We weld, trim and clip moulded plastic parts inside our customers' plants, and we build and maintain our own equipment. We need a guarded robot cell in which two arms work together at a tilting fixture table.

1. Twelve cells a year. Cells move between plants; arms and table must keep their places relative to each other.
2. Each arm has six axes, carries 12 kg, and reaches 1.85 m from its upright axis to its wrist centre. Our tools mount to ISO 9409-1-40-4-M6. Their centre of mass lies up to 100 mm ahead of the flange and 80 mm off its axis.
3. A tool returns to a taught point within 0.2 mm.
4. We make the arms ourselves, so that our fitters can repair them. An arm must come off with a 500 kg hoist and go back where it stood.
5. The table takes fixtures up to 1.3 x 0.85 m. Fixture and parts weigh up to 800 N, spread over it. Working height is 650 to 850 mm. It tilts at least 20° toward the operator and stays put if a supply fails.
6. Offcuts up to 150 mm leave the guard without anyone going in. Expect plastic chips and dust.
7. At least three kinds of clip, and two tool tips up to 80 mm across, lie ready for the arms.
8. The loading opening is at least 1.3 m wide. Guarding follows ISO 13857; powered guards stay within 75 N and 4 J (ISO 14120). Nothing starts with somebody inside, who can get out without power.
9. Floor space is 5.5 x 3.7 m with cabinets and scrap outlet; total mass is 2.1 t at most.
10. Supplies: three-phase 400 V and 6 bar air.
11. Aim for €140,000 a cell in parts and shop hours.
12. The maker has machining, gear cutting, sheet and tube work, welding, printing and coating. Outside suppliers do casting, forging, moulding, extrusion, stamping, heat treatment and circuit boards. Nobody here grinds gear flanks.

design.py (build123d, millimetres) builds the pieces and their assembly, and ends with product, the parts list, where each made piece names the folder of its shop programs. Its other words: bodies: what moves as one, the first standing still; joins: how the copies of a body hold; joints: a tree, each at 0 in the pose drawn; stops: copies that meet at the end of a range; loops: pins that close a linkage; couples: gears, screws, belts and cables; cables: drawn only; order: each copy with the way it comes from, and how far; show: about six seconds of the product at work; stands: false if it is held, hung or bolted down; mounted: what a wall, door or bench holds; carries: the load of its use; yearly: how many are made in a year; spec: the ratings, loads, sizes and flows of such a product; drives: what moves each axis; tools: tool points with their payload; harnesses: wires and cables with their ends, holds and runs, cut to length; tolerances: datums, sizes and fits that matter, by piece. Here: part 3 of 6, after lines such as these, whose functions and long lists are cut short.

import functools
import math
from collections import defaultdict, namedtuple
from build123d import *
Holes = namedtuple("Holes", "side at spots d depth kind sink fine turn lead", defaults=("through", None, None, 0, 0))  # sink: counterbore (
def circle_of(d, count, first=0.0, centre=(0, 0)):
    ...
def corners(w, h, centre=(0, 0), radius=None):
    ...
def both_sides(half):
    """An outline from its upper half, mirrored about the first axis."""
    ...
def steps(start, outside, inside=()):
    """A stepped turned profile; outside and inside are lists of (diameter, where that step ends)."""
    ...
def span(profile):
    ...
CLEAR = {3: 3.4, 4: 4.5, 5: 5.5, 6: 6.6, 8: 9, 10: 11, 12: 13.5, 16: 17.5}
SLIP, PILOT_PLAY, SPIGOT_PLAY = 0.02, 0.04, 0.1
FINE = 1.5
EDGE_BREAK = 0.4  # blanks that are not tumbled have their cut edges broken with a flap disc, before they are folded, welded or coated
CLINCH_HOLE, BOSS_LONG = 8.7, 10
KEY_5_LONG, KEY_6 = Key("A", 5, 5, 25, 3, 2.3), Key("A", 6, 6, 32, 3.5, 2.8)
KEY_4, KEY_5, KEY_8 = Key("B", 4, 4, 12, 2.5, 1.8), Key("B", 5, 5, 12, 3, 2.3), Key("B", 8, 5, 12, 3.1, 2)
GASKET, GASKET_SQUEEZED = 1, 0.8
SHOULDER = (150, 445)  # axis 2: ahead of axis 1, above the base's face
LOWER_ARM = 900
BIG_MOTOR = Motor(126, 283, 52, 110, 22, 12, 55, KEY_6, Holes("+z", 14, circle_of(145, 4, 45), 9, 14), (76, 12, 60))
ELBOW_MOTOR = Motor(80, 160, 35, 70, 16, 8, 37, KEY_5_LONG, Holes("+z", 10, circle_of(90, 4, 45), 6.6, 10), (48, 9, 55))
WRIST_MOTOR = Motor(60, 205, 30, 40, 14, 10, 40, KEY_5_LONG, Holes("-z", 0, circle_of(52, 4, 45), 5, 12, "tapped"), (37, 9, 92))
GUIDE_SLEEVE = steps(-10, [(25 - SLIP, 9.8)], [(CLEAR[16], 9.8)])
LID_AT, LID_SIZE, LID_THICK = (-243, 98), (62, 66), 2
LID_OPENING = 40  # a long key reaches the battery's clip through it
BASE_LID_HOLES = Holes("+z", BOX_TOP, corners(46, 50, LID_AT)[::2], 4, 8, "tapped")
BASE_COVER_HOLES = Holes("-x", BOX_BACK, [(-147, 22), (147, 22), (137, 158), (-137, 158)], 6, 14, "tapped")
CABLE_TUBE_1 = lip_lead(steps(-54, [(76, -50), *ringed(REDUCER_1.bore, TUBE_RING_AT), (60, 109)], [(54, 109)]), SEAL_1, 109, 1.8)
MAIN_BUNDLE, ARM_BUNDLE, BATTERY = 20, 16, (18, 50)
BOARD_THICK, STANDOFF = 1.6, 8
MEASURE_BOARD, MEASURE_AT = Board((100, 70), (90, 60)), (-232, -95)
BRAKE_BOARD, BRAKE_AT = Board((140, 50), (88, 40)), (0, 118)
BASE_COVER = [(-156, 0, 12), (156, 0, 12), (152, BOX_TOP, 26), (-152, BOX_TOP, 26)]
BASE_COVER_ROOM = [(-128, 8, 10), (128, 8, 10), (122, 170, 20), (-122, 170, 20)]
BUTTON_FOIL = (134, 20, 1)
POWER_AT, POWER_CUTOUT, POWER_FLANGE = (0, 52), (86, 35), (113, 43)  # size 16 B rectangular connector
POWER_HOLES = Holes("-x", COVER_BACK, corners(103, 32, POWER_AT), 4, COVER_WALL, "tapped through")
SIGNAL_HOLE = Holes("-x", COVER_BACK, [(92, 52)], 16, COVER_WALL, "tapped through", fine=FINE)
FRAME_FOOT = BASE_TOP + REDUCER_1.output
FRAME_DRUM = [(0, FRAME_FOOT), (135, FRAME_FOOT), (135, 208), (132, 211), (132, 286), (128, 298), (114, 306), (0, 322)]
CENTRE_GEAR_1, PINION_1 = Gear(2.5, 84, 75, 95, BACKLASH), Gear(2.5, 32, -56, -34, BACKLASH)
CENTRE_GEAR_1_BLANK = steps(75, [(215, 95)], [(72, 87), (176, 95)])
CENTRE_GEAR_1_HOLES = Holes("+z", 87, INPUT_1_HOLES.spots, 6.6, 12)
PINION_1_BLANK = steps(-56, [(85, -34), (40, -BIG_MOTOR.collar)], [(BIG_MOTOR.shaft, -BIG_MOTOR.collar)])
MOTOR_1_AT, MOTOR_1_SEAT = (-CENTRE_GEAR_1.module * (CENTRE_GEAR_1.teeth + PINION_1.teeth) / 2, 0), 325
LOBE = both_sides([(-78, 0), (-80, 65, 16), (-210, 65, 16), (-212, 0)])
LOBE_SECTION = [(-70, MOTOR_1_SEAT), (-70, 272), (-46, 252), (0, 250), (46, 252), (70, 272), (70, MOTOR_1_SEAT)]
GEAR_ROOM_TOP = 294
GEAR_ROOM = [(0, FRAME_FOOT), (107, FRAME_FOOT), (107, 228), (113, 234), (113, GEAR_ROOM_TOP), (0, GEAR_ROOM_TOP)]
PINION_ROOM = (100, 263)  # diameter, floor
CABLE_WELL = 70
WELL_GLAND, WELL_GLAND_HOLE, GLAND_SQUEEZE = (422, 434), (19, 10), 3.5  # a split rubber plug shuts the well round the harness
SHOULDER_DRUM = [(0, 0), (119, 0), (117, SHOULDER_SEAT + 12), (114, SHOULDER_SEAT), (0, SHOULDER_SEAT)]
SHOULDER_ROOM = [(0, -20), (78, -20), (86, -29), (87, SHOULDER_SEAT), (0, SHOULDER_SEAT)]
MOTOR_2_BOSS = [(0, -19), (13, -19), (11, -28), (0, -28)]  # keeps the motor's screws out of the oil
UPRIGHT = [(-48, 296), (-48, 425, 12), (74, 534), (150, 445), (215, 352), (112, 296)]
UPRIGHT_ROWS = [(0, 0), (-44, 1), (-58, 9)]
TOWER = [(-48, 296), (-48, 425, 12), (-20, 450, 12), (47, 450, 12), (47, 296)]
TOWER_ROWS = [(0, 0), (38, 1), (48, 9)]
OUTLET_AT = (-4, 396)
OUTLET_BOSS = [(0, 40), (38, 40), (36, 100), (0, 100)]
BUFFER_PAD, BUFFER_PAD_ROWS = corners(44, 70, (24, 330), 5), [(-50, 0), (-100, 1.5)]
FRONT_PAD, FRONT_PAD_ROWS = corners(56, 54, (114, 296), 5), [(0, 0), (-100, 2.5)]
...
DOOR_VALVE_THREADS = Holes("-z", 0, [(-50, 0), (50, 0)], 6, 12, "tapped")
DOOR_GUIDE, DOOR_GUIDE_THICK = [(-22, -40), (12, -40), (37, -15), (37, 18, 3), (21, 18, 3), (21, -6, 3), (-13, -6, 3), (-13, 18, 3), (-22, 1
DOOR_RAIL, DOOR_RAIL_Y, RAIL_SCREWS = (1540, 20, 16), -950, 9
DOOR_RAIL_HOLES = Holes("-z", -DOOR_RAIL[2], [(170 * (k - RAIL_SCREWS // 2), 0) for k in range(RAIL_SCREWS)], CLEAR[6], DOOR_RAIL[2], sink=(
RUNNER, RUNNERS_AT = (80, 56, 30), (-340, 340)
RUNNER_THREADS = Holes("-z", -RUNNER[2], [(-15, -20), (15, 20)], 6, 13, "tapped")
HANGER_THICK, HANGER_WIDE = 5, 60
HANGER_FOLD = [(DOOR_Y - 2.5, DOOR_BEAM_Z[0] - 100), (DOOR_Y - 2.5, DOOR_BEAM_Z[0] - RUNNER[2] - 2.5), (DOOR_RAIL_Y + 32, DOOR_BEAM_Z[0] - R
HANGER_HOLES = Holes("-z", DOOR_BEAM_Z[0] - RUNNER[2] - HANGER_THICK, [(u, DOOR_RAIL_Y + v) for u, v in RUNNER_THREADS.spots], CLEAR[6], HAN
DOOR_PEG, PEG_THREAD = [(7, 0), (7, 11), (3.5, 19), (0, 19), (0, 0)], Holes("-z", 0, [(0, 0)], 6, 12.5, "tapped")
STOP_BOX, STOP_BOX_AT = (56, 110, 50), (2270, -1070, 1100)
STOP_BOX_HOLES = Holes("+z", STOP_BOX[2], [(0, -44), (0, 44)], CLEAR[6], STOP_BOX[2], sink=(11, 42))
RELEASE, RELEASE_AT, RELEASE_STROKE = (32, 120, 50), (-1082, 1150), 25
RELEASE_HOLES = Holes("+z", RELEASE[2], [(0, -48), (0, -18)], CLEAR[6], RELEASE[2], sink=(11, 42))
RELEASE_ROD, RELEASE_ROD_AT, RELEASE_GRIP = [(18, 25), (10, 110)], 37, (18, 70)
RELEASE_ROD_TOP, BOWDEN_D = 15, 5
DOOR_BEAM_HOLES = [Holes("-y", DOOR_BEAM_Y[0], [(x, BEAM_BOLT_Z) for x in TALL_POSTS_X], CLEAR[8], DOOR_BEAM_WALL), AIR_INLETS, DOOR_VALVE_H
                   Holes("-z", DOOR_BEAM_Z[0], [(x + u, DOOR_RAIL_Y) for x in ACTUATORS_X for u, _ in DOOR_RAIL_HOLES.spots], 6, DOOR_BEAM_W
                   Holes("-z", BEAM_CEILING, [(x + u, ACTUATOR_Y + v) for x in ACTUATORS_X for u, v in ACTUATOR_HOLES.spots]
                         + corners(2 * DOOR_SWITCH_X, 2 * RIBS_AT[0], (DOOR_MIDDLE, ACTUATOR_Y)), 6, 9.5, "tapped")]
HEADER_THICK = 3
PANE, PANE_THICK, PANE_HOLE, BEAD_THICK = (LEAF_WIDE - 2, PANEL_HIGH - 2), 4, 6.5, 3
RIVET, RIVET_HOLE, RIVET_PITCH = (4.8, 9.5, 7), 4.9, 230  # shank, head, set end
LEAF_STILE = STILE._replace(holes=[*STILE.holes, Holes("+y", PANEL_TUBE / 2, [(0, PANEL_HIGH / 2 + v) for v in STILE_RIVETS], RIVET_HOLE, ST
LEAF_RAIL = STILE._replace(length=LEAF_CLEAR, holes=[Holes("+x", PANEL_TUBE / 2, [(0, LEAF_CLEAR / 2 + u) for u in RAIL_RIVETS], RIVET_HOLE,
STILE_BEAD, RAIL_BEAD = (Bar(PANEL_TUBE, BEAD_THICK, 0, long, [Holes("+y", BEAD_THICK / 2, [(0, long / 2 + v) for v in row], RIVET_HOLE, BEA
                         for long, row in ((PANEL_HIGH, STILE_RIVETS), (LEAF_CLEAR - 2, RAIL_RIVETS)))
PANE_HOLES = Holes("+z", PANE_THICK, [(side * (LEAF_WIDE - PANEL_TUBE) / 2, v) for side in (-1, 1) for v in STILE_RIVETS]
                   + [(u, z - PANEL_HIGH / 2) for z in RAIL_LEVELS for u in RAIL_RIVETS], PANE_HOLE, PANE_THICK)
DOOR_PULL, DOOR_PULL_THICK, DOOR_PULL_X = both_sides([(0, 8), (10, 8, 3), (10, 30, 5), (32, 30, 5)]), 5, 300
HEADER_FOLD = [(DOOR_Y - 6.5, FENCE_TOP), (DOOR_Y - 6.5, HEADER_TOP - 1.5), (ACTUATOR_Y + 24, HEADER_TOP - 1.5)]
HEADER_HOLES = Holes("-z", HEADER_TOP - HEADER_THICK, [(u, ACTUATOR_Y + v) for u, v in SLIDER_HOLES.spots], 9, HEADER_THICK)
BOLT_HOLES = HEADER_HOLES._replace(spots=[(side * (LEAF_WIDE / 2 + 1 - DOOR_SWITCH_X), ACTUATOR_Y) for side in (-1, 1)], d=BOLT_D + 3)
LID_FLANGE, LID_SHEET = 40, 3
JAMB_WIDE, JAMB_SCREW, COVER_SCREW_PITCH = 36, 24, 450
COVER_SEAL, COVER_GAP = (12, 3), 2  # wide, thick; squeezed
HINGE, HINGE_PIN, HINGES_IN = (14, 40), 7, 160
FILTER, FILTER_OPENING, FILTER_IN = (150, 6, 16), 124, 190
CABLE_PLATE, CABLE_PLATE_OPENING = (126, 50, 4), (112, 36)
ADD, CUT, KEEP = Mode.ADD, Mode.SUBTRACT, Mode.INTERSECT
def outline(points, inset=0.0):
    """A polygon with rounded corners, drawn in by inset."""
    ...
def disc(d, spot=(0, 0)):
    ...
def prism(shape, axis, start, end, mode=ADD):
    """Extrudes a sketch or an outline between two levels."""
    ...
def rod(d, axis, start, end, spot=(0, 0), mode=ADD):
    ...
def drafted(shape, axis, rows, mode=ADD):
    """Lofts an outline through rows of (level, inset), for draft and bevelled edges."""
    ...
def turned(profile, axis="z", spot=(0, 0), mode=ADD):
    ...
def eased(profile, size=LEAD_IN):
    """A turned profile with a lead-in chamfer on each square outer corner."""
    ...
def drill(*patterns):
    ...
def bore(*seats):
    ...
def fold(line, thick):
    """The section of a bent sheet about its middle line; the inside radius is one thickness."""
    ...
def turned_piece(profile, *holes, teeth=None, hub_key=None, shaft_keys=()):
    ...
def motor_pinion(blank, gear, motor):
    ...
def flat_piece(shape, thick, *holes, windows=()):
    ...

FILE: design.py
def make_lid_gasket():
    return flat_piece(corners(*LID_SIZE, LID_AT, 6), GASKET, Holes("-z", 0, BASE_LID_HOLES.spots, CLEAR[4], GASKET), windows=[disc(LID_OPENING, LID_AT)])


def make_base_gasket():
    return flat_piece(BASE_COVER, GASKET, Holes("-z", 0, BASE_COVER_HOLES.spots, CLEAR[6], GASKET), windows=[BASE_COVER_ROOM])


def make_guide_sleeve():
    return turned_piece(GUIDE_SLEEVE)


def make_button_foil():
    return flat_piece(corners(*BUTTON_FOIL[:2], radius=4), BUTTON_FOIL[2])


def bare_board(board):
    return flat_piece(corners(*board.size), BOARD_THICK, Holes("-z", 0, corners(*board.holes), 3.2, BOARD_THICK))


def make_measurement_board():
    return bare_board(MEASURE_BOARD)


def make_brake_board():
    return bare_board(BRAKE_BOARD)


def make_battery():
    return turned_piece(steps(-BATTERY[1] / 2, [(BATTERY[0], BATTERY[1] / 2)]))


def make_power_socket():
    w, h = POWER_CUTOUT
    with BuildPart() as socket:
        prism(corners(*POWER_FLANGE, radius=4), "z", 0, 4)
        prism(corners(w + 7, h + 8, radius=5), "z", 4, 29)
        prism(corners(w - 2, h - 1, radius=6), "z", -10, 0)
        prism(corners(w - 2, h - 1, radius=3), "z", 14, 29, CUT)
        drill(Holes("+z", 4, [(u - POWER_AT[0], v - POWER_AT[1]) for u, v in POWER_HOLES.spots], CLEAR[4], 4))
    return socket.part


def make_signal_socket():
    with BuildPart() as socket:
        turned(steps(-9, [(SIGNAL_HOLE.d, 0), (19, 22)], [(0, 10), (14, 22)]))
        prism(circle_of(25.4, 6), "z", 0, 5)
    return socket.part


def make_base_cable_tube():
    return turned_piece(CABLE_TUBE_1)


# ================================================================ arm: turning frame
def motor_lobe():
    with BuildPart() as lobe:
        prism(LOBE, "z", FRAME_FOOT, MOTOR_1_SEAT)
        prism(LOBE_SECTION, "x", -250, 0, KEEP)
    return lobe.part

@functools.cache
def frame_skin():
    with BuildPart() as skin:
        turned(FRAME_DRUM)
        add(motor_lobe())
        turned(SHOULDER_DRUM, "y", SHOULDER)
        drafted(UPRIGHT, "y", UPRIGHT_ROWS)
        drafted(TOWER, "y", TOWER_ROWS)
        turned(OUTLET_BOSS, "y", OUTLET_AT)
        drafted(BUFFER_PAD, "y", BUFFER_PAD_ROWS)
        drafted(FRONT_PAD, "y", FRONT_PAD_ROWS)
        drafted(STOP_LUG, "y", STOP_LUG_ROWS)
        turned(SHOULDER_ROOM, "y", SHOULDER, CUT)
        for spot in MOTOR_2_THREADS.spots:
            turned(MOTOR_2_BOSS, "y", spot)
    return skin.part


def frame_room():
    with BuildPart() as room:
        turned(GEAR_ROOM)
        rod(PINION_ROOM[0], "z", PINION_ROOM[1], MOTOR_1_SEAT, MOTOR_1_AT)
        rod(CABLE_WELL, "z", GEAR_ROOM_TOP, span(UPRIGHT)[1])
    return room.part


def make_turning_frame():
    with BuildPart() as frame:
        add(frame_skin())
        add(frame_room(), mode=CUT)
        bore(*sum(FRAME_SEATS, []))
        prism(STOP_POCKET, "z", FRAME_FOOT, STOP_POCKET_TOP, CUT)
        drill(*FRAME_HOLES, STOP_HOLE, *BUFFER_HOLES, *SAMPLE_PORT, *FRAME_MARKS)
    return frame.part


def make_stop_pin():
    return turned_piece(STOP_PIN, STOP_PIN_EYE)


def make_well_gland():
    with BuildPart() as gland:
        rod(CABLE_WELL + GLAND_SQUEEZE, "z", *WELL_GLAND)
        rod(MAIN_BUNDLE + 2, "z", *WELL_GLAND, WELL_GLAND_HOLE, CUT)
    return gland.part


def make_base_centre_gear():
    return turned_piece(CENTRE_GEAR_1_BLANK, CENTRE_GEAR_1_HOLES, teeth=CENTRE_GEAR_1)


def make_base_pinion():
    return motor_pinion(PINION_1_BLANK, PINION_1, BIG_MOTOR)


# ================================================================ arm: lower arm
def beam_outline(inset):
    low, high = (r - inset for r in BEAM_RADII)
    lean = math.asin((low - high) / LOWER_ARM)
    a, b = (low * math.cos(lean), low * math.sin(lean)), (high * math.cos(lean), LOWER_ARM + high * math.sin(lean))
    with BuildSketch(mode=Mode.PRIVATE) as sketch:
        with BuildLine():
            ThreePointArc((-a[0], a[1]), (0, -low), a)
            Line(a, b)
            ThreePointArc(b, (0, LOWER_ARM + high), (-b[0], b[1]))
            Line((-b[0], b[1]), (-a[0], a[1]))
        make_face()
    return sketch.sketch.face()


@functools.cache
def lower_arm_skin():
    with BuildPart() as skin:
        drafted(beam_outline, "y", BEAM_ROWS)
        prism([(HEAD_FACE, BEAM_STEP + 1), (HEAD_FACE, 1000), (BEAM_OUT - 1, 1000), (BEAM_OUT - 1, BEAM_STEP)], "x", -100, 100, CUT)
        turned(ARM_HUB, "y")
        turned(ARM_HEAD, "y", (0, LOWER_ARM))
        drafted(ARM_LUG, "y", ARM_LUG_ROWS)
    return skin.part


def lower_arm_room():
    with BuildPart() as room:
        drafted(BEAM_ROOM, "y", [(BEAM_IN - BEAM_WALL, 0), (BEAM_OUT + BEAM_WALL, 2)])
        turned(HUB_PAD, "y", mode=CUT)
        rod(HUB_WELL, "y", HUB_FLOOR, BEAM_OUT)
        rod(HEAD_WELL, "y", HEAD_FLOOR, BEAM_OUT, (0, LOWER_ARM))
        for window in BEAM_WINDOWS:
            prism(window, "y", BEAM_PARTING, BEAM_OUT)
        prism(CABLE_ENTRY, "y", BEAM_PARTING, BEAM_IN)
    return room.part


def make_lower_arm():
    with BuildPart() as arm:
        add(lower_arm_skin())
        add(lower_arm_room(), mode=CUT)
        bore(*ARM_SEATS)
        rod(HEAD_CABLE_HOLE, "y", HEAD_FLOOR, HEAD_SEAT, (0, LOWER_ARM), CUT)
        drill(*ARM_HOLES, *ARM_MARKS)
    return arm.part


def make_entry_guard():
    (thick, lap), inside = ENTRY_GUARD, BEAM_IN - BEAM_WALL
    with BuildPart() as guard:
        prism(CABLE_ENTRY, "y", inside, BEAM_IN)
        for start, end in ((BEAM_IN, BEAM_IN + thick), (inside - thick, inside)):
            prism(outline(CABLE_ENTRY, -lap), "y", start, end)
        prism(outline(CABLE_ENTRY, thick), "y", inside - thick, BEAM_IN + thick, CUT)
    return guard.part


def cable_cover_casting():
    ceiling = CABLE_COVER_FACE + CABLE_COVER_WALL
    with BuildPart() as room:
        drafted(CABLE_COVER, "y", [(BEAM_OUT, 7), (ceiling, 13)])
        for spot in ARM_COVER_HOLES.spots:
            turned([(0, BEAM_OUT), (13, BEAM_OUT), (15, ceiling), (0, ceiling)], "y", spot, CUT)
    with BuildPart() as cover:
        drafted(CABLE_COVER, "y", CABLE_COVER_ROWS)
        add(room.part, mode=CUT)
        for raised in (CABLE_COVER_PANEL, *CABLE_COVER_BEADS):
            drafted(raised, "y", [(CABLE_COVER_FACE, 0), (CABLE_COVER_FACE - 1.5, 1.5)])
    return cover.part


def make_cable_cover():
    with BuildPart() as cover:
        add(cable_cover_casting())
        drill(*CABLE_COVER_HOLES)
    return cover.part


def make_elbow_cap():
    centre = (0, LOWER_ARM)
    ear_foot = [(x, EAR_FOLD[0][1]) for x in EAR_SPAN] + [(x, EAR_FOLD[1][1]) for x in EAR_SPAN[::-1]]
    with BuildPart() as cap:
        rod(HEAD_CAP_FLANGE, "y", HEAD_FACE, HEAD_FACE - SHELL, centre)
        prism(Pos(*centre) * Rot(0, 0, -EAR_TURN) * outline(ear_foot, -0.5), "y", HEAD_FACE, HEAD_FACE - SHELL, CUT)
        rod(EAR_HOLLOW - 1, "y", HEAD_FACE, HEAD_FACE - SHELL, centre)
        for wall, mode in ((0, ADD), (SHELL, CUT)):
            def thinned(points):
                return [(math.copysign(max(abs(p[0]) - wall, 0), p[0]), min(p[1] + wall, HEAD_FACE), *[r - wall for r in p[2:]]) for p in points]
            turned(thinned(HEAD_DOME), "y", centre, mode)
            prism(thinned(HEAD_DUCT), "z", BEAM_STEP + 1.5, LOWER_ARM - 24 - wall, mode)
        drill(Holes("+y", HEAD_FACE, HEAD_CAP_HOLES.spots, CLEAR[4], SHELL))
    return cap.part


# ================================================================ arm: arm housing
@functools.cache
def elbow_skin(wall=0):
    """The hood over the wrist motors and the belly over the elbow motor; with a wall, the room inside them."""
    def rows(given):
        return [(y + wall * ((k == 0) - (k == len(given) - 1) + 0.4 * ((k == 1) - (k == len(given) - 2))), inset + wall) for k, (y, inset) in enumerate(given)]
    with BuildPart() as skin:
        drafted(HOOD, "y", rows(HOOD_ROWS))
        prism(corners(500, 500), "x", PLATE_BACK, 200, CUT)
        drafted(BELLY, "y", rows(BELLY_ROWS))
    return skin.part


def elbow_flange():
    with BuildPart() as flange:
        prism(ELBOW_FLANGE, "x", 0, PLATE_BACK)
        prism(ELBOW_BAR, "x", 0, PLATE_BACK)
        prism(FLANGE_PLAN, "z", 0, 250, KEEP)
    return flange.part


@functools.cache
def arm_housing_casting():
    with BuildPart() as room:
        add(elbow_skin(ELBOW_WALL))
        turned(BAY_WALL, "y", mode=CUT)
        prism(corners(40, 70, (PLATE_BACK - 6, 35)), "y", -ELBOW_SIDE, 0, CUT)
    with BuildPart() as housing:
        add(elbow_skin())
        add(room.part, mode=CUT)
        prism(corners(500, 500), "y", ELBOW_SEAM, 200, CUT)
        turned(ELBOW_DRUM, "y")
        drafted(MOTOR_3_PAD, "y", MOTOR_3_PAD_ROWS)
        add(elbow_flange())
        drafted(CLIP_EAR, "y", CLIP_EAR_ROWS)
        for x, z in COVER_LUGS:
            drafted(corners(*LUG_SIZE, (x + LUG_SIZE[0] / 2, z), 2), "y", LUG_ROWS)
        for spot in ELBOW_BRACKET_HOLES.spots:
            turned(BRACKET_BOSS, "y", spot)
        turned(REDUCER_3_BAY, "y", mode=CUT)
        turned(ELBOW_ROOM, "y", mode=CUT)
    return housing.part


def make_arm_housing():
    with BuildPart() as housing:
        add(arm_housing_casting())
        bore(*ELBOW_SEATS)
        drill(*ELBOW_HOLES, BAR_THREAD, *ELBOW_PORTS, ELBOW_MARK)
    return housing.part


def cover_room():
    with BuildPart() as room:
        add(elbow_skin(SHELL))
        prism(HOOD_LEDGE_TRIM, "y", ELBOW_SEAM, HOOD_ROWS[3][0])
        turned([(r + SHELL if r else 0, x + SHELL) for r, x in HOOD_SCALLOP], "x", HOOD_SCALLOP_AT, CUT)
    return room.part


def make_elbow_cover():
    with BuildPart() as cover:
        add(elbow_skin())
        for rib in BELLY_RIBS:
            prism(rib, "z", span(BELLY)[0] - 4, span(BELLY)[0] + 16)
        prism(HOOD_RIDGE, "y", ELBOW_SEAM, HOOD_ROWS[3][0])
        add(cover_room(), mode=CUT)
        turned(HOOD_SCALLOP, "x", HOOD_SCALLOP_AT, CUT)
        for crease in HOOD_CREASES:
            prism(crease, "y", ELBOW_SEAM, ELBOW_SIDE, CUT)
        prism(HOOD_SEAM, "y", ELBOW_SIDE - 1, ELBOW_SIDE, CUT)
        prism(outline(HOOD_POCKET, -SHELL), "y", ELBOW_SIDE - 2 * SHELL, ELBOW_SIDE - 1)
        prism(HOOD_POCKET, "y", ELBOW_SIDE - SHELL, ELBOW_SIDE, CUT)
        rod(12, "y", BAR_THREAD.at, ELBOW_SIDE, BAR_THREAD.spots[0])
        rod(CLEAR[4], "y", BAR_THREAD.at, ELBOW_SIDE, BAR_THREAD.spots[0], CUT)
        for x, z in COVER_LUGS:
            rod(17, "x", x - 7, x + 4, (LUG_SCREW_Y, z))
            prism(corners(*LUG_ROOM, (x + LUG_ROOM[0] / 2, z), LUG_ROOM_RADIUS), "y", ELBOW_SEAM, LUG_ROWS[1][0] + 1, CUT)
            rod(CLEAR[5], "x", x - 12, x, (LUG_SCREW_Y, z), CUT)
        prism(corners(500, 500), "y", -200, ELBOW_SEAM + 0.5, CUT)
        turned([(r + 1 if r else 0, y + 1) for r, y in ELBOW_DRUM], "y", mode=CUT)
        prism(corners(300, 200, (0, 118)), "x", PLATE_BACK - 0.5, 200, CUT)
    return cover.part


def make_elbow_cable_tube():
    return turned_piece(CABLE_TUBE_3)


def make_elbow_centre_gear():
    return turned_piece(CENTRE_GEAR_3_BLANK, CENTRE_GEAR_3_HOLES, teeth=CENTRE_GEAR_3)


def make_elbow_pinion():
    return motor_pinion(PINION_3_BLANK, PINION_3, ELBOW_MOTOR)


def make_motor_plate():
    with BuildPart() as plate:
        prism(CASE, "x", PLATE_BACK, PLATE_FRONT)
        bore(*PLATE_SEATS)
        drill(*PLATE_HOLES)
    return plate.part


@functools.cache
def gear_case_skin():
    with BuildPart() as case:
        drafted(CASE, "x", [(PLATE_FRONT, 0), (CASE_STEP, 0.8)])
        drafted(CASE_LUG, "x", [(PLATE_FRONT, 0), (CASE_STEP, 0.8)])
        drafted(CASE_CROWN, "x", [(CASE_STEP, 0), (CASE_FRONT - 6, 1), (CASE_FRONT, 6)])
        turned(NOSE, "x", AXIS_4)
        for d, floor, spot in [(WHEEL_ROOM, CASE_ROOM_END, AXIS_4), *[(d, floor, WRIST_MOTORS_AT[k]) for d, floor, k in PINION_POCKETS]]:
            turned([(0, PLATE_FRONT), (d / 2 + 2, PLATE_FRONT), (d / 2, floor), (0, floor)], "x", spot, CUT)
    return case.part


def make_gear_case():
    with BuildPart() as case:
        add(gear_case_skin())
        rod(NOSE_BORE, "x", PLATE_FRONT, NOSE_END, AXIS_4, CUT)
        bore(*CASE_SEATS, NEEDLE_SEAT)
        drill(*CASE_HOLES, ELBOW_BUFFER_HOLE, *CASE_PORTS, CASE_MARK)
    return case.part


def wrist_pinion(wheel):
    """The blank and the teeth of the pinion that drives a wheel."""
    gear = wheel._replace(teeth=WRIST_TEETH - wheel.teeth, start=wheel.start + 1)
    return steps(PLATE_BACK + WRIST_MOTOR.collar, [(24, gear.start), (gear.module * (gear.teeth + 2), gear.end)], [(WRIST_MOTOR.shaft, gear.end)]), gear


def make_tube_pinion():
    return motor_pinion(*wrist_pinion(WHEEL_4), WRIST_MOTOR)


def make_pinion_journal():
    return turned_piece(PINION_JOURNAL)


def make_outer_shaft_pinion():
    return motor_pinion(*wrist_pinion(WHEEL_5), WRIST_MOTOR)


def make_inner_shaft_pinion():
    return motor_pinion(*wrist_pinion(WHEEL_6), WRIST_MOTOR)


def make_tube_wheel():
    return turned_piece(WHEEL_4_BLANK, WHEEL_4_HOLES, WHEEL_4_DOWEL_HOLES, teeth=WHEEL_4)


def make_outer_shaft_wheel():
    return turned_piece(WHEEL_5_BLANK, teeth=WHEEL_5, hub_key=KEY_8)


def make_inner_shaft_wheel():
    return turned_piece(WHEEL_6_BLANK, teeth=WHEEL_6, hub_key=KEY_4)


def make_forearm_tube():
    return turned_piece(TUBE, *TUBE_HOLES, *TUBE_DOWEL_HOLES, TUBE_MARK)


def make_outer_shaft():
    return turned_piece(OUTER_SHAFT, shaft_keys=[(KEY_8, SHAFT_MITRE.bore, at) for at in OUTER_SHAFT_KEYS])


def make_inner_shaft():
    return turned_piece(INNER_SHAFT, shaft_keys=[(KEY_4, SMALL_MITRE.bore, at) for at in INNER_SHAFT_KEYS])


def make_wrist_cone():
    return turned_piece(CONE, *CONE_HOLES, CONE_DOWEL_HOLES)


def make_bearing_snout():
    return turned_piece(SNOUT, SNOUT_HOLES)


def make_harness_bracket():
    with BuildPart() as bracket:
        prism(fold(HARNESS_BRACKET_FOLD, BRACKET_THICK), "y", 0, max(HARNESS_BRACKET)[0])
        prism(HARNESS_BRACKET, "x", HARNESS_BRACKET_FOLD[-1][0], 0, KEEP)
        drill(HARNESS_BRACKET_HOLES, ELBOW_CLIP_NUT)
    return bracket.part


def make_accessory_bracket():
    with BuildPart() as bracket:
        prism(fold(BRACKET_FOLD, BRACKET_THICK), "x", *BRACKET_SPAN)
        prism(BRACKET_NOTCH, "y", -2 * ELBOW_SIDE, 0, CUT)
        drill(Holes("+y", -ELBOW_SIDE, ELBOW_BRACKET_HOLES.spots, CLEAR[8], BRACKET_THICK))
    return bracket.part


def make_hose_ear():
    with BuildPart() as ear:
        prism(fold(EAR_FOLD, EAR_THICK), "x", *EAR_SPAN)
        rod(EAR_HOLLOW, "y", HEAD_FACE, HEAD_FACE - EAR_THICK, mode=CUT)
        drill(EAR_SCREWS, *EAR_HOLES)
    return ear.part


# ================================================================ arm: wrist
@functools.cache
def wrist_skin():
    with BuildPart() as skin:
        drafted(WRIST_SIDE, "y", WRIST_ROWS)
        prism(WRIST_PLAN, "z", -100, 100, KEEP)
        turned(WRIST_NECK, "x")
    return skin.part


def bevel_room():
    with BuildPart() as room:
        prism(BEVEL_ROOM, "y", -BEVEL_ROOM_HALF, BEVEL_ROOM_HALF)
        rod(BEVEL_MOUTH, "x", WRIST_BACK, BEVEL_ROOM[1][0] + 10)
    return room.part

def make_wrist_fork():
    with BuildPart() as fork:
        add(wrist_skin())
        add(bevel_room(), mode=CUT)
        prism(FORK_GAP, "y", -CHEEK_IN, CHEEK_IN, CUT)
        bore(*WRIST_SEATS)
        drill(*WRIST_HOLES, FORK_MARK)
    return fork.part


def cover_pilot():
    with BuildSketch(mode=Mode.PRIVATE) as pilot:
        for d, spot in CHEEK_POCKETS:
            with Locations(spot):
                Circle((d - PILOT_PLAY) / 2)
        with Locations(*PILOT_RELIEFS):
            Circle(PILOT_RELIEF / 2, mode=CUT)
    return pilot.sketch.face()


def make_wrist_cover():
    with BuildPart() as cover:
        prism(SIDE_COVER, "z", CHEEK_OUT, CHEEK_COVER)
        chamfer(cover.edges().group_by(Axis.Z)[-1], SIDE_COVER_BEVEL)
        prism(cover_pilot(), "z", CHEEK_OUT - SIDE_COVER_LAND, CHEEK_OUT)
        bore(*SIDE_COVER_SEATS)
        drill(SIDE_COVER_HOLES, SIDE_COVER_PORT)
    return cover.part


def stub_key(mitre):
    return mitre.key, mitre.bore, mitre.key_at


def make_tilt_pinion():
    return turned_piece(TILT_PINION_BLANK, teeth=SIDE_PINION, shaft_keys=[stub_key(CROSS_MITRE)])


def make_roll_pinion():
    return turned_piece(ROLL_PINION_BLANK, teeth=SIDE_PINION, shaft_keys=[stub_key(SMALL_MITRE)])


def make_roll_wheel():
    return turned_piece(ROLL_WHEEL_BLANK, teeth=SIDE_WHEEL, shaft_keys=[stub_key(FLANGE_MITRE)])


def make_idler_sleeve():
    return turned_piece(IDLER_SLEEVE)


def make_tilt_wheel():
    return turned_piece(TILT_WHEEL_BLANK, TILT_WHEEL_HOLES, teeth=SIDE_WHEEL)


def make_trunnion():
    return turned_piece(TRUNNION, TRUNNION_HOLES)


def tilt_body_skin():
    with BuildPart() as body:
        turned(TILT_DRUM, "y")
        rod(TILT_NOSE, "x", 0, NOSE_FACE)
    return body.part


def make_tilt_body():
    with BuildPart() as body:
        add(tilt_body_skin())
        rod(TILT_ROOM, "y", -TILT_ROOM_HALF, TILT_ROOM_HALF, mode=CUT)
        bore(*TILT_SEATS)
        drill(*TILT_HOLES)
    return body.part


def make_nose_cap():
    return turned_piece(NOSE_CAP, NOSE_CAP_HOLES, NOSE_MARK)


def make_tool_flange():
    return turned_piece(TOOL_FLANGE, *TOOL_HOLES, FLANGE_MARK, shaft_keys=[stub_key(FLANGE_MITRE)])


# ================================================================ machine frame and table
def tube_section(bar):
    outside, inside = (outline(corners(bar.w, bar.h, radius=1.5 * bar.wall), inset) for inset in (0, bar.wall))
    return Face(outside.outer_wire(), [inside.outer_wire()])


def tube_piece(bar):
    with BuildPart() as tube:
        prism(tube_section(bar), "z", 0, bar.length)
        drill(*bar.holes)
    return tube.part


def folded_piece(line, thick, axis, start, end, *holes):
    with BuildPart() as sheet:
        prism(fold(line, thick), axis, start, end)
        drill(*holes)
    return sheet.part


def make_base_rail():
    return tube_piece(BASE_RAIL)


def make_cross_rail():
    return tube_piece(CROSS_RAIL)


def make_top_rail():
    return tube_piece(TOP_RAIL)


def make_rail_cap():
    return flat_piece(corners(FRAME_TUBE - FRAME_WALL, FRAME_TUBE - FRAME_WALL, radius=FRAME_WALL), RAIL_CAP)


def make_pedestal_leg():
    return tube_piece(PEDESTAL_LEG)


def make_brace():
    slant = BRACE.w * math.tan(math.radians(BRACE_ANGLE))
    with BuildPart() as brace:
        prism(tube_section(BRACE), "z", -slant, BRACE.length + slant)
        prism([(-BRACE.w, -slant), (BRACE.w, slant), (BRACE.w, BRACE.length + slant), (-BRACE.w, BRACE.length - slant)], "y", -BRACE.h, BRACE.h, KEEP)
    return brace.part


def anchor_holes(w, h, thick):
    return Holes("+z", thick, corners(w - 56, h - 56), 20, thick)


def anchor_plate(w, h, thick):
    return flat_piece(corners(w, h, radius=5), thick, anchor_holes(w, h, thick))


def make_foot_plate():
    return anchor_plate(FOOT_PLATE, FOOT_PLATE, FOOT_PLATE_THICK)


def make_pedestal_plate():
    shape = corners(PEDESTAL_LONG, 2 * RAIL_Y + FRAME_TUBE, (PEDESTAL_MIDDLE, 0), 8)
    return flat_piece(shape, PEDESTAL_PLATE, PEDESTAL_THREADS, *PEDESTAL_HOLES, windows=[PEDESTAL_WINDOW])


def make_arm_pad():
    return flat_piece(disc(ARM_PAD[0]), ARM_PAD[1], ARM_PAD_HOLE, ARM_PAD_SEAT)


def make_column_foot():
    return anchor_plate(*COLUMN_FOOT)


def make_column():
    return tube_piece(COLUMN)


def make_column_cap():
    return flat_piece(corners(COLUMN.w, COLUMN.h, radius=8), COLUMN_CAP)


def make_column_guard():
    return folded_piece(COLUMN_GUARD, THIN, "z", COLUMN_FOOT[2], COLUMN_TOP)


def make_guard_stay():
    return tube_piece(GUARD_STAY)


def bored_plate(shape, thick, *seats, windows=()):
    with BuildPart() as plate:
        add(flat_piece(shape, thick, windows=windows))
        bore(*seats)
    return plate.part


def make_column_tie():
    return tube_piece(COLUMN_TIE)


def make_pivot_block():
    return bored_plate(PIVOT_BLOCK, PIVOT_BLOCK_THICK, *PIVOT_SEATS)


def make_swivel_bush():
    """The outer ring stands on z = 0, and the ball looks out of it at both ends."""
    out = (SWIVEL.width - SWIVEL_RIM) / 2
    half = [(SWIVEL.bore / 2, -out), (12.1, -out), (13.2, 0), (SWIVEL.outside / 2, 0)]
    return turned_piece(half + [(r, SWIVEL_RIM - z) for r, z in half[::-1]])


def make_pivot_collar():
    return turned_piece(PIVOT_COLLAR)


def make_scanner():
    (wide, deep, high), (d, head) = SCANNER, SCANNER_HEAD
    with BuildPart() as scanner:
        prism(corners(wide, deep, (0, -deep / 2), 12), "z", 0, high)
        prism(corners(wide + 44, high, (0, high / 2), 4), "y", SCANNER_HOLES.at, 0)
        turned([(0, high), (d / 2 - 8, high), (d / 2, high + head - 5), (d / 2, high + head), (0, high + head)], spot=(0, -deep / 2))
        drill(SCANNER_HOLES)
    return scanner.part


def make_scanner_plate():
    return flat_piece(corners(*SCANNER_PLATE, (27, SCANNER_PLATE[1] / 2 - SCANNER_RISE), 3), SCANNER_PLATE_THICK, SCANNER_THREADS)


def make_pivot_lug():
    return flat_piece(LUG, LUG_THICK, LUG_THREAD, LUG_RELIEF)


def make_ram_lug():
    return flat_piece(RAM_LUG, LUG_THICK, RAM_LUG_THREAD, RAM_LUG_RELIEF)


def pin_profile(size):
    return steps(-PIN_THREAD_LONG, [(size.thread, 0), (size.d, size.grip), (size.head, size.grip + 10)])


def shoulder_pin(size):
    with BuildPart() as pin:
        turned(eased(pin_profile(size)))
        for side in (-1, 1):
            prism(corners(20, 40, (side * (size.flats / 2 + 10), 0)), "z", size.grip + 3, span(pin_profile(size))[1], CUT)
    return pin.part


def make_pivot_pin():
    return shoulder_pin(PIVOT_PIN)


def make_ram_pin():
    return shoulder_pin(RAM_PIN)


def make_table_rail():
    return tube_piece(TABLE_RAIL)


def make_table_cross_bar():
    return tube_piece(TABLE_CROSS)


def make_table_strut():
    return tube_piece(TABLE_STRUT)


def make_table_pad():
    return flat_piece(corners(TABLE_PAD[0], TABLE_PAD[0], radius=4), TABLE_PAD[1], TABLE_PAD_THREAD)


def make_fixture_plate():
    with BuildPart() as plate:
        add(flat_piece(TABLE_OUTLINE, TABLE_THICK, windows=TABLE_WINDOWS))
        chamfer(plate.faces().filter_by(Axis.Z).edges(), EDGE_BREAK)
        drill(*TABLE_HOLES)
    return plate.part


def ram_eye(reach):
    half, r, far = RAM_EYE.width / 2, RAM_EYE.outside / 2, math.copysign(RAM_EYE.outside / 2, -reach)
    prism([(-r, reach), (-r, far, r - 1), (r, far, r - 1), (r, reach)], "x", 1.5 - half, half - 1.5)
    rod(RAM_EYE.bore + 5, "x", -half, half)
    rod(RAM_EYE.bore, "x", -half, half, mode=CUT)


def sensor_section():
    neck, foot, _ = RAM_SENSOR
    return both_sides([(0, neck / 2), (-1.5, neck / 2), (-2, foot / 2), (-neck, foot / 2)])


def make_ram_barrel():
    (start, end), square = RAM_BODY, corners(RAM_SQUARE, RAM_SQUARE, radius=10)
    with BuildPart() as barrel:
        drafted(square, "z", [(start, 0), (start + 36, 0), (start + 38, 2), (end - 38, 2), (end - 36, 0), (end, 0)])
        drafted(square, "z", [(end, 1), (end + 1, 0), (end + ROD_LOCK - 2, 0), (end + ROD_LOCK, 2)])
        ram_eye(start)
        turned(steps(start + 40, [(RAM_BORE, start + 71 + RAM_STROKE), (RAM_ROD + 0.1, end + ROD_LOCK)]), mode=CUT)
        for side in (-1, 1):
            prism(Pos(RAM_SQUARE / 2 - 2, side * SENSOR_SLOT_Y) * outline(sensor_section()), "z", start + 38, end - 38, CUT)
        drill(RAM_PORT)
    return barrel.part


def make_ram_rod():
    piston = RAM_BODY[0] + 40
    return turned_piece(steps(piston, [(RAM_BORE - 0.1, piston + 31), (RAM_ROD, RAM_SHOULDER), (RAM_THREAD[0], RAM_SHOULDER + RAM_THREAD[1])]))


def make_check_valve():
    wide, long, high = CHECK_VALVE
    with BuildPart() as valve:
        rod(PORT_THREAD, "z", 1 - RAM_PORT.depth, 0)
        prism(corners(long, wide, radius=6), "z", 0, high)
    return valve.part


def make_ram_sensor():
    with BuildPart() as sensor:
        prism(sensor_section(), "z", -RAM_SENSOR[2] / 2, RAM_SENSOR[2] / 2)
    return sensor.part


def make_rod_nut():
    return flat_piece(circle_of(RAM_NUT[0] / math.cos(math.pi / 6), 6), RAM_NUT[1], windows=[disc(RAM_THREAD[0])])


def rod_eye_thread():
    return Holes("-z", -ROD_EYE_LONG, [(0, 0)], RAM_THREAD[0], 28, "tapped", fine=FINE)


def make_rod_eye():
    with BuildPart() as eye:
        ram_eye(-ROD_EYE_LONG)
        drill(rod_eye_thread())
    return eye.part


# ================================================================ scrap tray and conveyor
def on_tray(x, along):
    """A place on the upper face of the tray's floor."""
    return Pos(x, TRAY_FRONT, TRAY_TOP) * Rot(-TRAY_SLOPE, 0, 0) * Pos(0, along, THIN / 2)


def make_scrap_tray():
    with BuildPart() as tray:
        prism(fold(TRAY_FOLD, THIN), "x", -TRAY_HALF, TRAY_HALF)
        for side in (-1, 1):
            extrude(on_tray(side * COLUMN_AT[0], 0) * outline(corners(TRAY_NOTCH[0], 2 * TRAY_NOTCH[1], radius=5)), TRAY_TOP, both=True, mode=CUT)
            extrude(on_tray(side * RAM_X, RAM_COLLAR_AT) * outline(corners(*RAM_SLOT, radius=15)), 2 * THIN, both=True, mode=CUT)
        prism(APRON_WINDOW, "y", TRAY_FRONT - THIN, TRAY_FRONT + THIN, CUT)
        drill(VALVE_BOX_HOLES)
    return tray.part


def boxed_unit(wide, long, high, holes):
    with BuildPart() as box:
        drafted(corners(wide, long, radius=4), "z", [(0, 0), (high - math.copysign(1, high), 0), (high, 1)])
        drill(holes)
    return box.part


def make_valve_box():
    return boxed_unit(*VALVE_BOX, VALVE_BOX_THREADS)


def make_tray_side():
    return flat_piece(TRAY_SIDE, TRAY_SIDE_THICK, TRAY_SIDE_HOLES)


def make_tray_bearer():
    return tube_piece(TRAY_BEARER)


def make_shaker_plate():
    return flat_piece(corners(*SHAKER_PLATE[:2], radius=5), SHAKER_PLATE[2], SHAKER_THREADS)


def make_vibrator():
    (d, long), (wide, deep, thick) = VIBRATOR, VIBRATOR_FOOT
    with BuildPart() as vibrator:
        prism(corners(wide, deep, radius=6), "z", 0, thick)
        prism(corners(wide, d / 2), "z", thick, d / 2)
        turned(eased(steps(-long / 2, [(d - 4, -wide / 2), (d, wide / 2), (d - 4, long / 2)]), 3), "x", (0, thick + 2 + d / 2))
        drill(VIBRATOR_HOLES)
    return vibrator.part


def make_tray_leg():
    return tube_piece(TRAY_LEG)


def make_ram_collar():
    return tube_piece(RAM_COLLAR)


def make_column_collar():
    return folded_piece(COLUMN_COLLAR, THIN, "z", 0, RAM_COLLAR.length)


def make_tray_bracket():
    return folded_piece(TRAY_BRACKET, TRAY_BRACKET_THICK, "z", -TRAY_BRACKET_WIDE / 2, TRAY_BRACKET_WIDE / 2, TRAY_BRACKET_HOLES)


def conveyor_side_holes():
    thick = CONVEYOR_SIDE[1]
    return [Holes("+z", thick, [(x + way * u, 0) for x, way in zip(DRUMS_X, (1, -1)) for u in BEARING_PLATE_SCREWS], 8, thick, "tapped through"),
            Holes("+z", thick, [(DRUMS_X[1] + u, v) for u, v in GEAR_MOTOR_HOLES.spots], CLEAR[6], thick),
            Holes("+z", thick, [(DRUMS_X[1] + u, v) for u, v in HOOD_SCREWS], 6, thick, "tapped through")]


def make_conveyor_side():
    middle = (sum(DRUMS_X) / 2, CONVEYOR_FOOT.h + CONVEYOR_SIDE[0] / 2 - DRUM_Z)
    tail = corners(2 * CONVEYOR_OVER + TAIL_SLOT + 2 * SLACKEN, TAIL_SLOT, (DRUMS_X[0] - CONVEYOR_OVER, 0), 15)
    return flat_piece(corners(DRUMS_X[1] - DRUMS_X[0] + 2 * CONVEYOR_OVER, CONVEYOR_SIDE[0], middle, 5), CONVEYOR_SIDE[1], *conveyor_side_holes(),
                      windows=[tail, disc(DRUM_D + 2, (DRUMS_X[1], 0))])


def bearing_plate_slots():
    return [corners(TAKE_UP + CLEAR[8], CLEAR[8], (x + TAKE_UP / 2 - SLACKEN, 0), 4) for x in BEARING_PLATE_SCREWS]


def make_bearing_plate():
    (far, half), thick = max(BEARING_PLATE)[:2], CONVEYOR_SIDE[1]
    with BuildPart() as plate:
        add(bored_plate(BEARING_PLATE, BEARING_BOSS, *BEARING_PLATE_SEATS, windows=bearing_plate_slots()))
        prism(both_sides([(BEARING_BOSS_END, half), (far, half)]), "z", thick, BEARING_BOSS, CUT)
    return plate.part


def make_jack_lug():
    return flat_piece(JACK_LUG, JACK_THREAD.at, JACK_THREAD)


def make_conveyor_foot():
    return tube_piece(CONVEYOR_FOOT)


def make_conveyor_bed():
    return flat_piece(corners(DRUMS_X[1] - DRUMS_X[0] - 3 * DRUM_D, CONVEYOR_GAP), 3)


def make_head_drum():
    return turned_piece(HEAD_DRUM, shaft_keys=[(KEY_6, 18, HEAD_DRUM_KEY)])


def make_tail_drum():
    return turned_piece(TAIL_DRUM)


def make_belt():
    with BuildPart() as belt:
        with BuildSketch():
            SlotCenterToCenter(DRUMS_X[1] - DRUMS_X[0], DRUM_D + 2 * BELT_THICK)
            SlotCenterToCenter(DRUMS_X[1] - DRUMS_X[0], DRUM_D, mode=CUT)
        extrude(amount=BELT_WIDE / 2, both=True)
    return belt.part


def gear_motor_holes():
    return GEAR_MOTOR_HOLES._replace(spots=[(u, -v) for u, v in GEAR_MOTOR_HOLES.spots])


def make_gear_motor():
    with BuildPart() as motor:
        prism(corners(108, 110, (-6, -22), 12), "z", 0, 70)
        rod(68, "x", -185, -60, (-38, 36))
        turned(steps(0, [(32.1, 20), (50.1, 45), (32.1, 70)]), mode=CUT)
        drill(gear_motor_holes())
    return motor.part


def make_gear_motor_sleeve():
    return turned_piece(steps(3, [(32, 20.1), (50, 44.9), (32, 68)], [(18, 68)]), hub_key=KEY_6)


def motor_hood_fold():
    long, _, high = MOTOR_HOOD
    return [(THIN / 2, 0), (THIN / 2, high - THIN / 2), (long - THIN / 2, high - THIN / 2), (long - THIN / 2, 0)]


def make_motor_hood():
    return folded_piece(motor_hood_fold(), THIN, "y", THIN, MOTOR_HOOD[1] - THIN)


def make_hood_side():
    long, _, high = MOTOR_HOOD
    return flat_piece(corners(long, high, (long / 2, high / 2), 2 * THIN), THIN)


def hood_cheek_holes():
    return Holes("-z", 0, [(DRUMS_X[1] - MOTOR_HOOD_AT[0] + u, DRUM_Z - MOTOR_HOOD_AT[1] + v) for u, v in HOOD_SCREWS], CLEAR[6], THIN)


def make_hood_cheek():
    long, _, high = MOTOR_HOOD
    x = DRUMS_X[1] - MOTOR_HOOD_AT[0]
    tab = [(0, 70, 3), (-90, 70, 5), (-90, 0, 5)]
    return flat_piece([*tab, (x - 63, 0), (x - 63, 115, 10), (x + 51, 115, 10), (x + 51, 0), (long, 0), (long, high, 2 * THIN), (0, high, 2 * THIN)],
                      THIN, hood_cheek_holes())


# ================================================================ clip stations
def make_station_post():
    return tube_piece(STATION_POST)


def make_station_beam():
    return tube_piece(STATION_BEAM)


def make_cup_plate():
    return flat_piece(corners(*CUP_PLATE[:2], radius=4), CUP_PLATE[2])


def make_cup():
    return turned_piece(CUP)


def make_cup_flange():
    return flat_piece(corners(CUP_RIM.w, CUP_RIM.h, radius=9), CUP_FLANGE, windows=[disc(2 * CUP[2][0])])


def make_cup_rim():
    return tube_piece(CUP_RIM)


def make_sensor_arm():
    return tube_piece(SENSOR_ARM)


def curved_arm_threads():
    return Holes("+z", CURVED_ARM_THICK, [(SLIDE_ON_ARM[0] + v, SLIDE_ON_ARM[1]) for _, v in SLIDE_SCREWS], 6, CURVED_ARM_THICK, "tapped through")


def make_curved_arm():
    return flat_piece(CURVED_ARM, CURVED_ARM_THICK, curved_arm_threads())


def slide_bar_threads():
    return Holes("+z", SLIDE_BAR[2], [(0, SLIDE_ON_BAR + v) for _, v in SLIDE_SCREWS], 6, SLIDE_BAR[2], "tapped through")


def make_track_bar():
    return flat_piece(corners(*SLIDE_BAR[:2], radius=3), SLIDE_BAR[2], slide_bar_threads())


def track_holes():
    return Holes("+z", SLIDE[2], SLIDE_SCREWS, CLEAR[6], SLIDE[2], sink=(11, 4))


def track_groove():
    return corners(SLIDE[0] - 12, SLIDE[1] - 50, radius=5.5)


def make_clip_track():
    with BuildPart() as track:
        prism(corners(*SLIDE[:2], radius=3), "z", 0, SLIDE[2])
        prism(track_groove(), "z", SLIDE[2] - TRACK_GROOVE, SLIDE[2], CUT)
        drill(track_holes())
    return track.part


# ================================================================ guard
def make_post():
    return tube_piece(POST)


def make_tall_post():
    return tube_piece(TALL_POST)


def make_post_shoe():
    with BuildPart() as shoe:
        prism(fold(SHOE_FOLD, POST_SHOE), "x", min(SHOE_WEB)[0], max(SHOE_WEB)[0])
        prism(SHOE_WEB, "y", -50, 50, KEEP)
        prism(SHOE, "z", 0, POST_SHOE)
        drill(SHOE_HOLES)
    return shoe.part


def make_stile():
    return tube_piece(STILE)


def panel_rail(wide):
    return STILE._replace(length=wide - 2 * PANEL_TUBE, holes=())


def make_rail_200():
    return tube_piece(panel_rail(200))


def make_rail_700():
    return tube_piece(panel_rail(700))


def make_rail_800():
    return tube_piece(panel_rail(800))


def make_rail_1200():
    return tube_piece(panel_rail(1200))

def make_rail_1500():
    return tube_piece(panel_rail(1500))


def toe_plate(wide):
    """Closes the gap under a panel; its upper edge is welded to the lowest rail."""
    high = PANEL_FOOT - TOE_GAP
    return flat_piece(corners(wide - 2, high, (0, -high / 2), 2), THIN)


def make_toe_plate_200():
    return toe_plate(200)


def make_toe_plate_800():
    return toe_plate(800)


def make_toe_plate_1200():
    return toe_plate(1200)


def make_mesh(wide):
    """Welded mesh: the upright wires lie on the rails' -y face, the level ones between the stiles."""
    clear = panel_rail(wide).length
    count, face = int((clear + WIRE) / MESH_PITCH[0]), -(PANEL_TUBE + WIRE) / 2
    section = circle_of(WIRE / math.cos(math.pi / 6), 6)
    with BuildPart() as upright:
        prism(section, "z", 5, PANEL_HIGH - 5)
    with BuildPart() as across:
        prism([(v, u) for u, v in section], "x", -clear / 2, clear / 2)
    return Compound([Pos(MESH_PITCH[0] * (k - (count - 1) / 2), face) * upright.part.solid() for k in range(count)]
                    + [Pos(0, face + WIRE, z) * across.part.solid() for z in range(60, PANEL_HIGH - 40, MESH_PITCH[1])])


def make_spacer():
    return turned_piece(steps(0, [(14, PANEL_GAP)], [(6.4, PANEL_GAP)]))


def door_beam_section():
    (front, back), (low, high), wall = DOOR_BEAM_Y, DOOR_BEAM_Z, DOOR_BEAM_WALL
    lip, rib = front + DOOR_BEAM_SLOT, ((1, high - wall), (1, BEAM_CEILING), (-1, BEAM_CEILING), (-1, high - wall))
    return [(front, low), (front, high), (back, high), (back, low), (lip, low), (lip, low + wall), (back - wall, low + wall),
            (back - wall, high - wall), *[(ACTUATOR_Y + y + side * DOOR_BEAM_RIB / 2, z) for y in RIBS_AT for side, z in rib], (front + wall, high - wall), (front + wall, low)]


def make_door_beam():
    with BuildPart() as beam:
        prism(door_beam_section(), "x", *DOOR_BEAM_X)
        drill(*DOOR_BEAM_HOLES)
    return beam.part


def make_beam_cap():
    return flat_piece(corners(DOOR_BEAM_Y[1] - DOOR_BEAM_Y[0], DOOR_BEAM_Z[1] - DOOR_BEAM_Z[0], radius=1), THIN)


def make_door_header():
    return folded_piece(HEADER_FOLD, HEADER_THICK, "x", -LEAF_WIDE / 2, LEAF_WIDE / 2, HEADER_HOLES, BOLT_HOLES)


def make_leaf_stile():
    return tube_piece(LEAF_STILE)


def make_leaf_rail():
    return tube_piece(LEAF_RAIL)


def make_door_pane():
    return flat_piece(corners(*PANE, radius=3), PANE_THICK, PANE_HOLES)


def flat_bar(bar):
    with BuildPart() as piece:
        prism(corners(bar.w, bar.h), "z", 0, bar.length)
        drill(*bar.holes)
    return piece.part


def make_stile_bead():
    return flat_bar(STILE_BEAD)


def make_rail_bead():
    return flat_bar(RAIL_BEAD)


def make_blind_rivet():
    (r, head, bulb), grip = (d / 2 for d in RIVET), BEAD_THICK + PANE_THICK + STILE.wall
    with BuildPart() as rivet:
        turned([(0, -grip - 6), (r, -grip - 6), (bulb, -grip - 2), (bulb, -grip), (r, -grip), (r, 0), (head, 0), (head, 0.6), (r, 1.5), (1.5, 1.5), (1.5, 0.5), (0, 0.5)])
    return rivet.part


def make_door_pull():
    return flat_piece(DOOR_PULL, DOOR_PULL_THICK)


def make_door_guide():
    return flat_piece(DOOR_GUIDE, DOOR_GUIDE_THICK)


def make_door_hanger():
    return folded_piece(HANGER_FOLD, HANGER_THICK, "x", -HANGER_WIDE / 2, HANGER_WIDE / 2, HANGER_HOLES)


def make_door_peg():
    return turned_piece(DOOR_PEG, PEG_THREAD)


def rail_section(play=0.0):
    _, wide, high = DOOR_RAIL
    half = [(wide / 2, 0), (wide / 2, -6), (wide / 2 - 3, -9), (wide / 2, -12), (wide / 2, -high)]
    return outline(half + [(-y, z) for y, z in half[::-1]], -play)


def make_door_rail():
    with BuildPart() as rail:
        prism(rail_section(), "x", -DOOR_RAIL[0] / 2, DOOR_RAIL[0] / 2)
        drill(DOOR_RAIL_HOLES)
    return rail.part


def make_door_runner():
    long, wide, high = RUNNER
    with BuildPart() as runner:
        prism(corners(long, wide, radius=3), "z", -high, -4.5)
        prism(rail_section(0.05), "x", -long, long, CUT)
        drill(RUNNER_THREADS)
    return runner.part


def make_door_switch():
    (d, low, high), nose = BOLT_HEAD, -ACTUATOR_FOOT - BOLT_NOSE[1]
    with BuildPart() as switch:
        add(boxed_unit(*DOOR_SWITCH, -ACTUATOR_FOOT, DOOR_SWITCH_HOLES))
        rod(BOLT_NOSE[0], "z", nose, -ACTUATOR_FOOT)
        turned(steps(nose, [(BOLT_D + 0.1, low), (d + 0.1, high + BOLT_STROKE)]), mode=CUT)
    return switch.part


def make_door_bolt():
    return turned_piece(steps(BOLT_TIP, [(BOLT_D, BOLT_HEAD[1]), (BOLT_HEAD[0], BOLT_HEAD[2])]))


def make_door_tag():
    return flat_piece(corners(*DOOR_TAG[:2], radius=3), DOOR_TAG[2])


def make_stop_box():
    with BuildPart() as box:
        add(boxed_unit(*STOP_BOX, STOP_BOX_HOLES))
        turned(eased(steps(STOP_BOX[2], [(28, STOP_BOX[2] + 18), (40, STOP_BOX[2] + 34)]), 2))
    return box.part


def make_escape_release():
    (head, shoulder), (stem, _) = RELEASE_ROD
    with BuildPart() as release:
        add(boxed_unit(*RELEASE, RELEASE_HOLES))
        turned(steps(RELEASE_ROD_TOP, [(head + 0.1, shoulder + RELEASE_STROKE), (stem + 0.1, RELEASE[1] / 2)]), "y", (0, RELEASE_ROD_AT), CUT)
    return release.part


def make_escape_handle():
    d, long = RELEASE_GRIP
    with BuildPart() as handle:
        turned(steps(RELEASE_ROD_TOP, RELEASE_ROD), "y", (0, RELEASE_ROD_AT))
        turned(eased(steps(RELEASE_ROD_AT - long / 2, [(d, RELEASE_ROD_AT + long / 2)]), 2), "z", (0, RELEASE_ROD[-1][1]))
    return handle.part


def make_door_valve():
    return boxed_unit(*DOOR_VALVE, DOOR_VALVE_THREADS)


def make_actuator_barrel():
    wide, high, cap = ACTUATOR
    with BuildPart() as barrel:
        prism(corners(wide, high, (0, -high / 2), 4), "x", -ACTUATOR_LONG / 2, ACTUATOR_LONG / 2)
        rod(ACTUATOR_BORE, "x", cap - ACTUATOR_LONG / 2, ACTUATOR_LONG / 2 - cap, (0, -high / 2), CUT)
        for side in (-1, 1):
            prism(corners(10, 8.2, (side * wide / 2, 10 - high)), "x", -ACTUATOR_LONG / 2, ACTUATOR_LONG / 2, CUT)
        for x, _ in ACTUATOR_HOLES.spots[:2]:
            prism(corners(cap, SLIDER[1], (x, 0)), "z", -ACTUATOR_FOOT, 0)
        drill(ACTUATOR_HOLES._replace(spots=ACTUATOR_HOLES.spots[::3]))
        with BuildSketch():
            with Locations(*ACTUATOR_HOLES.spots[1:3]):
                SlotOverall(ACTUATOR_SLOT, ACTUATOR_HOLES.d)
        extrude(amount=-ACTUATOR_FOOT, mode=CUT)
    return barrel.part


def make_actuator_slider():
    wide, high, _ = ACTUATOR
    half = [(SLIDER[1] / 2, SLIDER_FACE), (SLIDER[1] / 2, 14 - high), (wide / 2 - 4.9, 14 - high), (wide / 2 - 4.9, 6 - high), (wide / 2 + 0.1, 6 - high), (wide / 2 + 0.1, -high - 0.1)]
    with BuildPart() as slider:
        prism(half + [(-y, z) for y, z in half[::-1]], "x", -SLIDER[0] / 2, SLIDER[0] / 2)
        drill(SLIDER_HOLES)
    return slider.part


# ================================================================ cabinets
def cabinet_fold(size):
    half, back = (size[0] - THIN) / 2, size[1] - THIN
    return [(-half, back), (-half, THIN / 2), (half, THIN / 2), (half, back)]


def cabinet_lid_fold(size):
    back = size[1] - THIN - LID_SHEET / 2
    return [(THIN, LID_SHEET / 2), (back, LID_SHEET / 2), (back, LID_FLANGE)]


def cabinet_nut_holes(size):
    return Holes("-y", size[1] - THIN - LID_SHEET, [(side * (size[0] / 2 - 90), LID_FLANGE - 14) for side in (-1, 1)], CLINCH_HOLE, LID_SHEET)


def cabinet_lid(size, *holes):
    half = size[0] / 2 - THIN
    with BuildPart() as lid:
        prism(fold(cabinet_lid_fold(size), LID_SHEET), "x", -half, half)
        prism(corners(2 * half, 2 * size[1], (0, size[1] + THIN), THIN + 1), "z", 0, LID_FLANGE, KEEP)
        drill(cabinet_nut_holes(size), *holes)
    return lid.part


def jamb_holes(size):
    long = size[2] - 2 * LID_FLANGE
    count = round(long / COVER_SCREW_PITCH)
    return Holes("-z", 0, [(JAMB_SCREW, long * ((k + 0.5) / count - 0.5)) for k in range(count)], CLINCH_HOLE, LID_SHEET)


def cabinet_jamb(size):
    return flat_piece(corners(JAMB_WIDE, size[2] - 2 * LID_FLANGE, (JAMB_WIDE / 2, 0), 1), LID_SHEET, jamb_holes(size))


def cabinet_cover_holes(size):
    x, z = cabinet_nut_holes(size).spots[1]
    sides = [(side * (size[0] / 2 - THIN - u), v) for side in (-1, 1) for u, v in jamb_holes(size).spots]
    return Holes("+z", THIN, corners(2 * x, size[2] - 2 * z) + sides, CLEAR[6], THIN)


def filter_spots(size):
    return [(0, side * (size[2] / 2 - FILTER_IN)) for side in (-1, 1)]


def with_cable_entry(sheet, side, at, spot):
    with BuildPart() as opened:
        add(sheet)
        prism(corners(*CABLE_PLATE_OPENING, spot, 4), side[1], at - LID_SHEET, at + LID_SHEET, CUT)
    return opened.part


def cabinet_cover(size):
    windows = [corners(FILTER_OPENING, FILTER_OPENING, at, 2) for at in filter_spots(size)]
    return flat_piece(corners(size[0], size[2], radius=3), THIN, cabinet_cover_holes(size), windows=windows)


def make_cover_seal(size):
    edge = corners(size[0], size[2], radius=8)
    return flat_piece(outline(edge, 7), COVER_SEAL[1], windows=[outline(edge, 7 + COVER_SEAL[0])])


def hinge_half(leg, start, end):
    """A knuckle with its welding leg, which lies behind the axis or ahead of it."""
    r = HINGE[0] / 2
    rod(2 * r, "y", start, end)
    prism([(0, leg[0]), (-r - 1, leg[0]), (-r - 1, leg[1]), (0, leg[1])], "y", start, end)


def make_hinge_pin():
    with BuildPart() as half:
        hinge_half((-HINGE[1] / 2, -COVER_GAP), -HINGE[1], 0)
        rod(HINGE_PIN, "y", 0, HINGE[1] - 12)
    return half.part


def make_hinge_socket():
    with BuildPart() as half:
        hinge_half((0, HINGE[0] / 2 - 2), 0, HINGE[1])
        rod(HINGE_PIN + SPIGOT_PLAY, "y", 0, HINGE[1] - 10, mode=CUT)
    return half.part
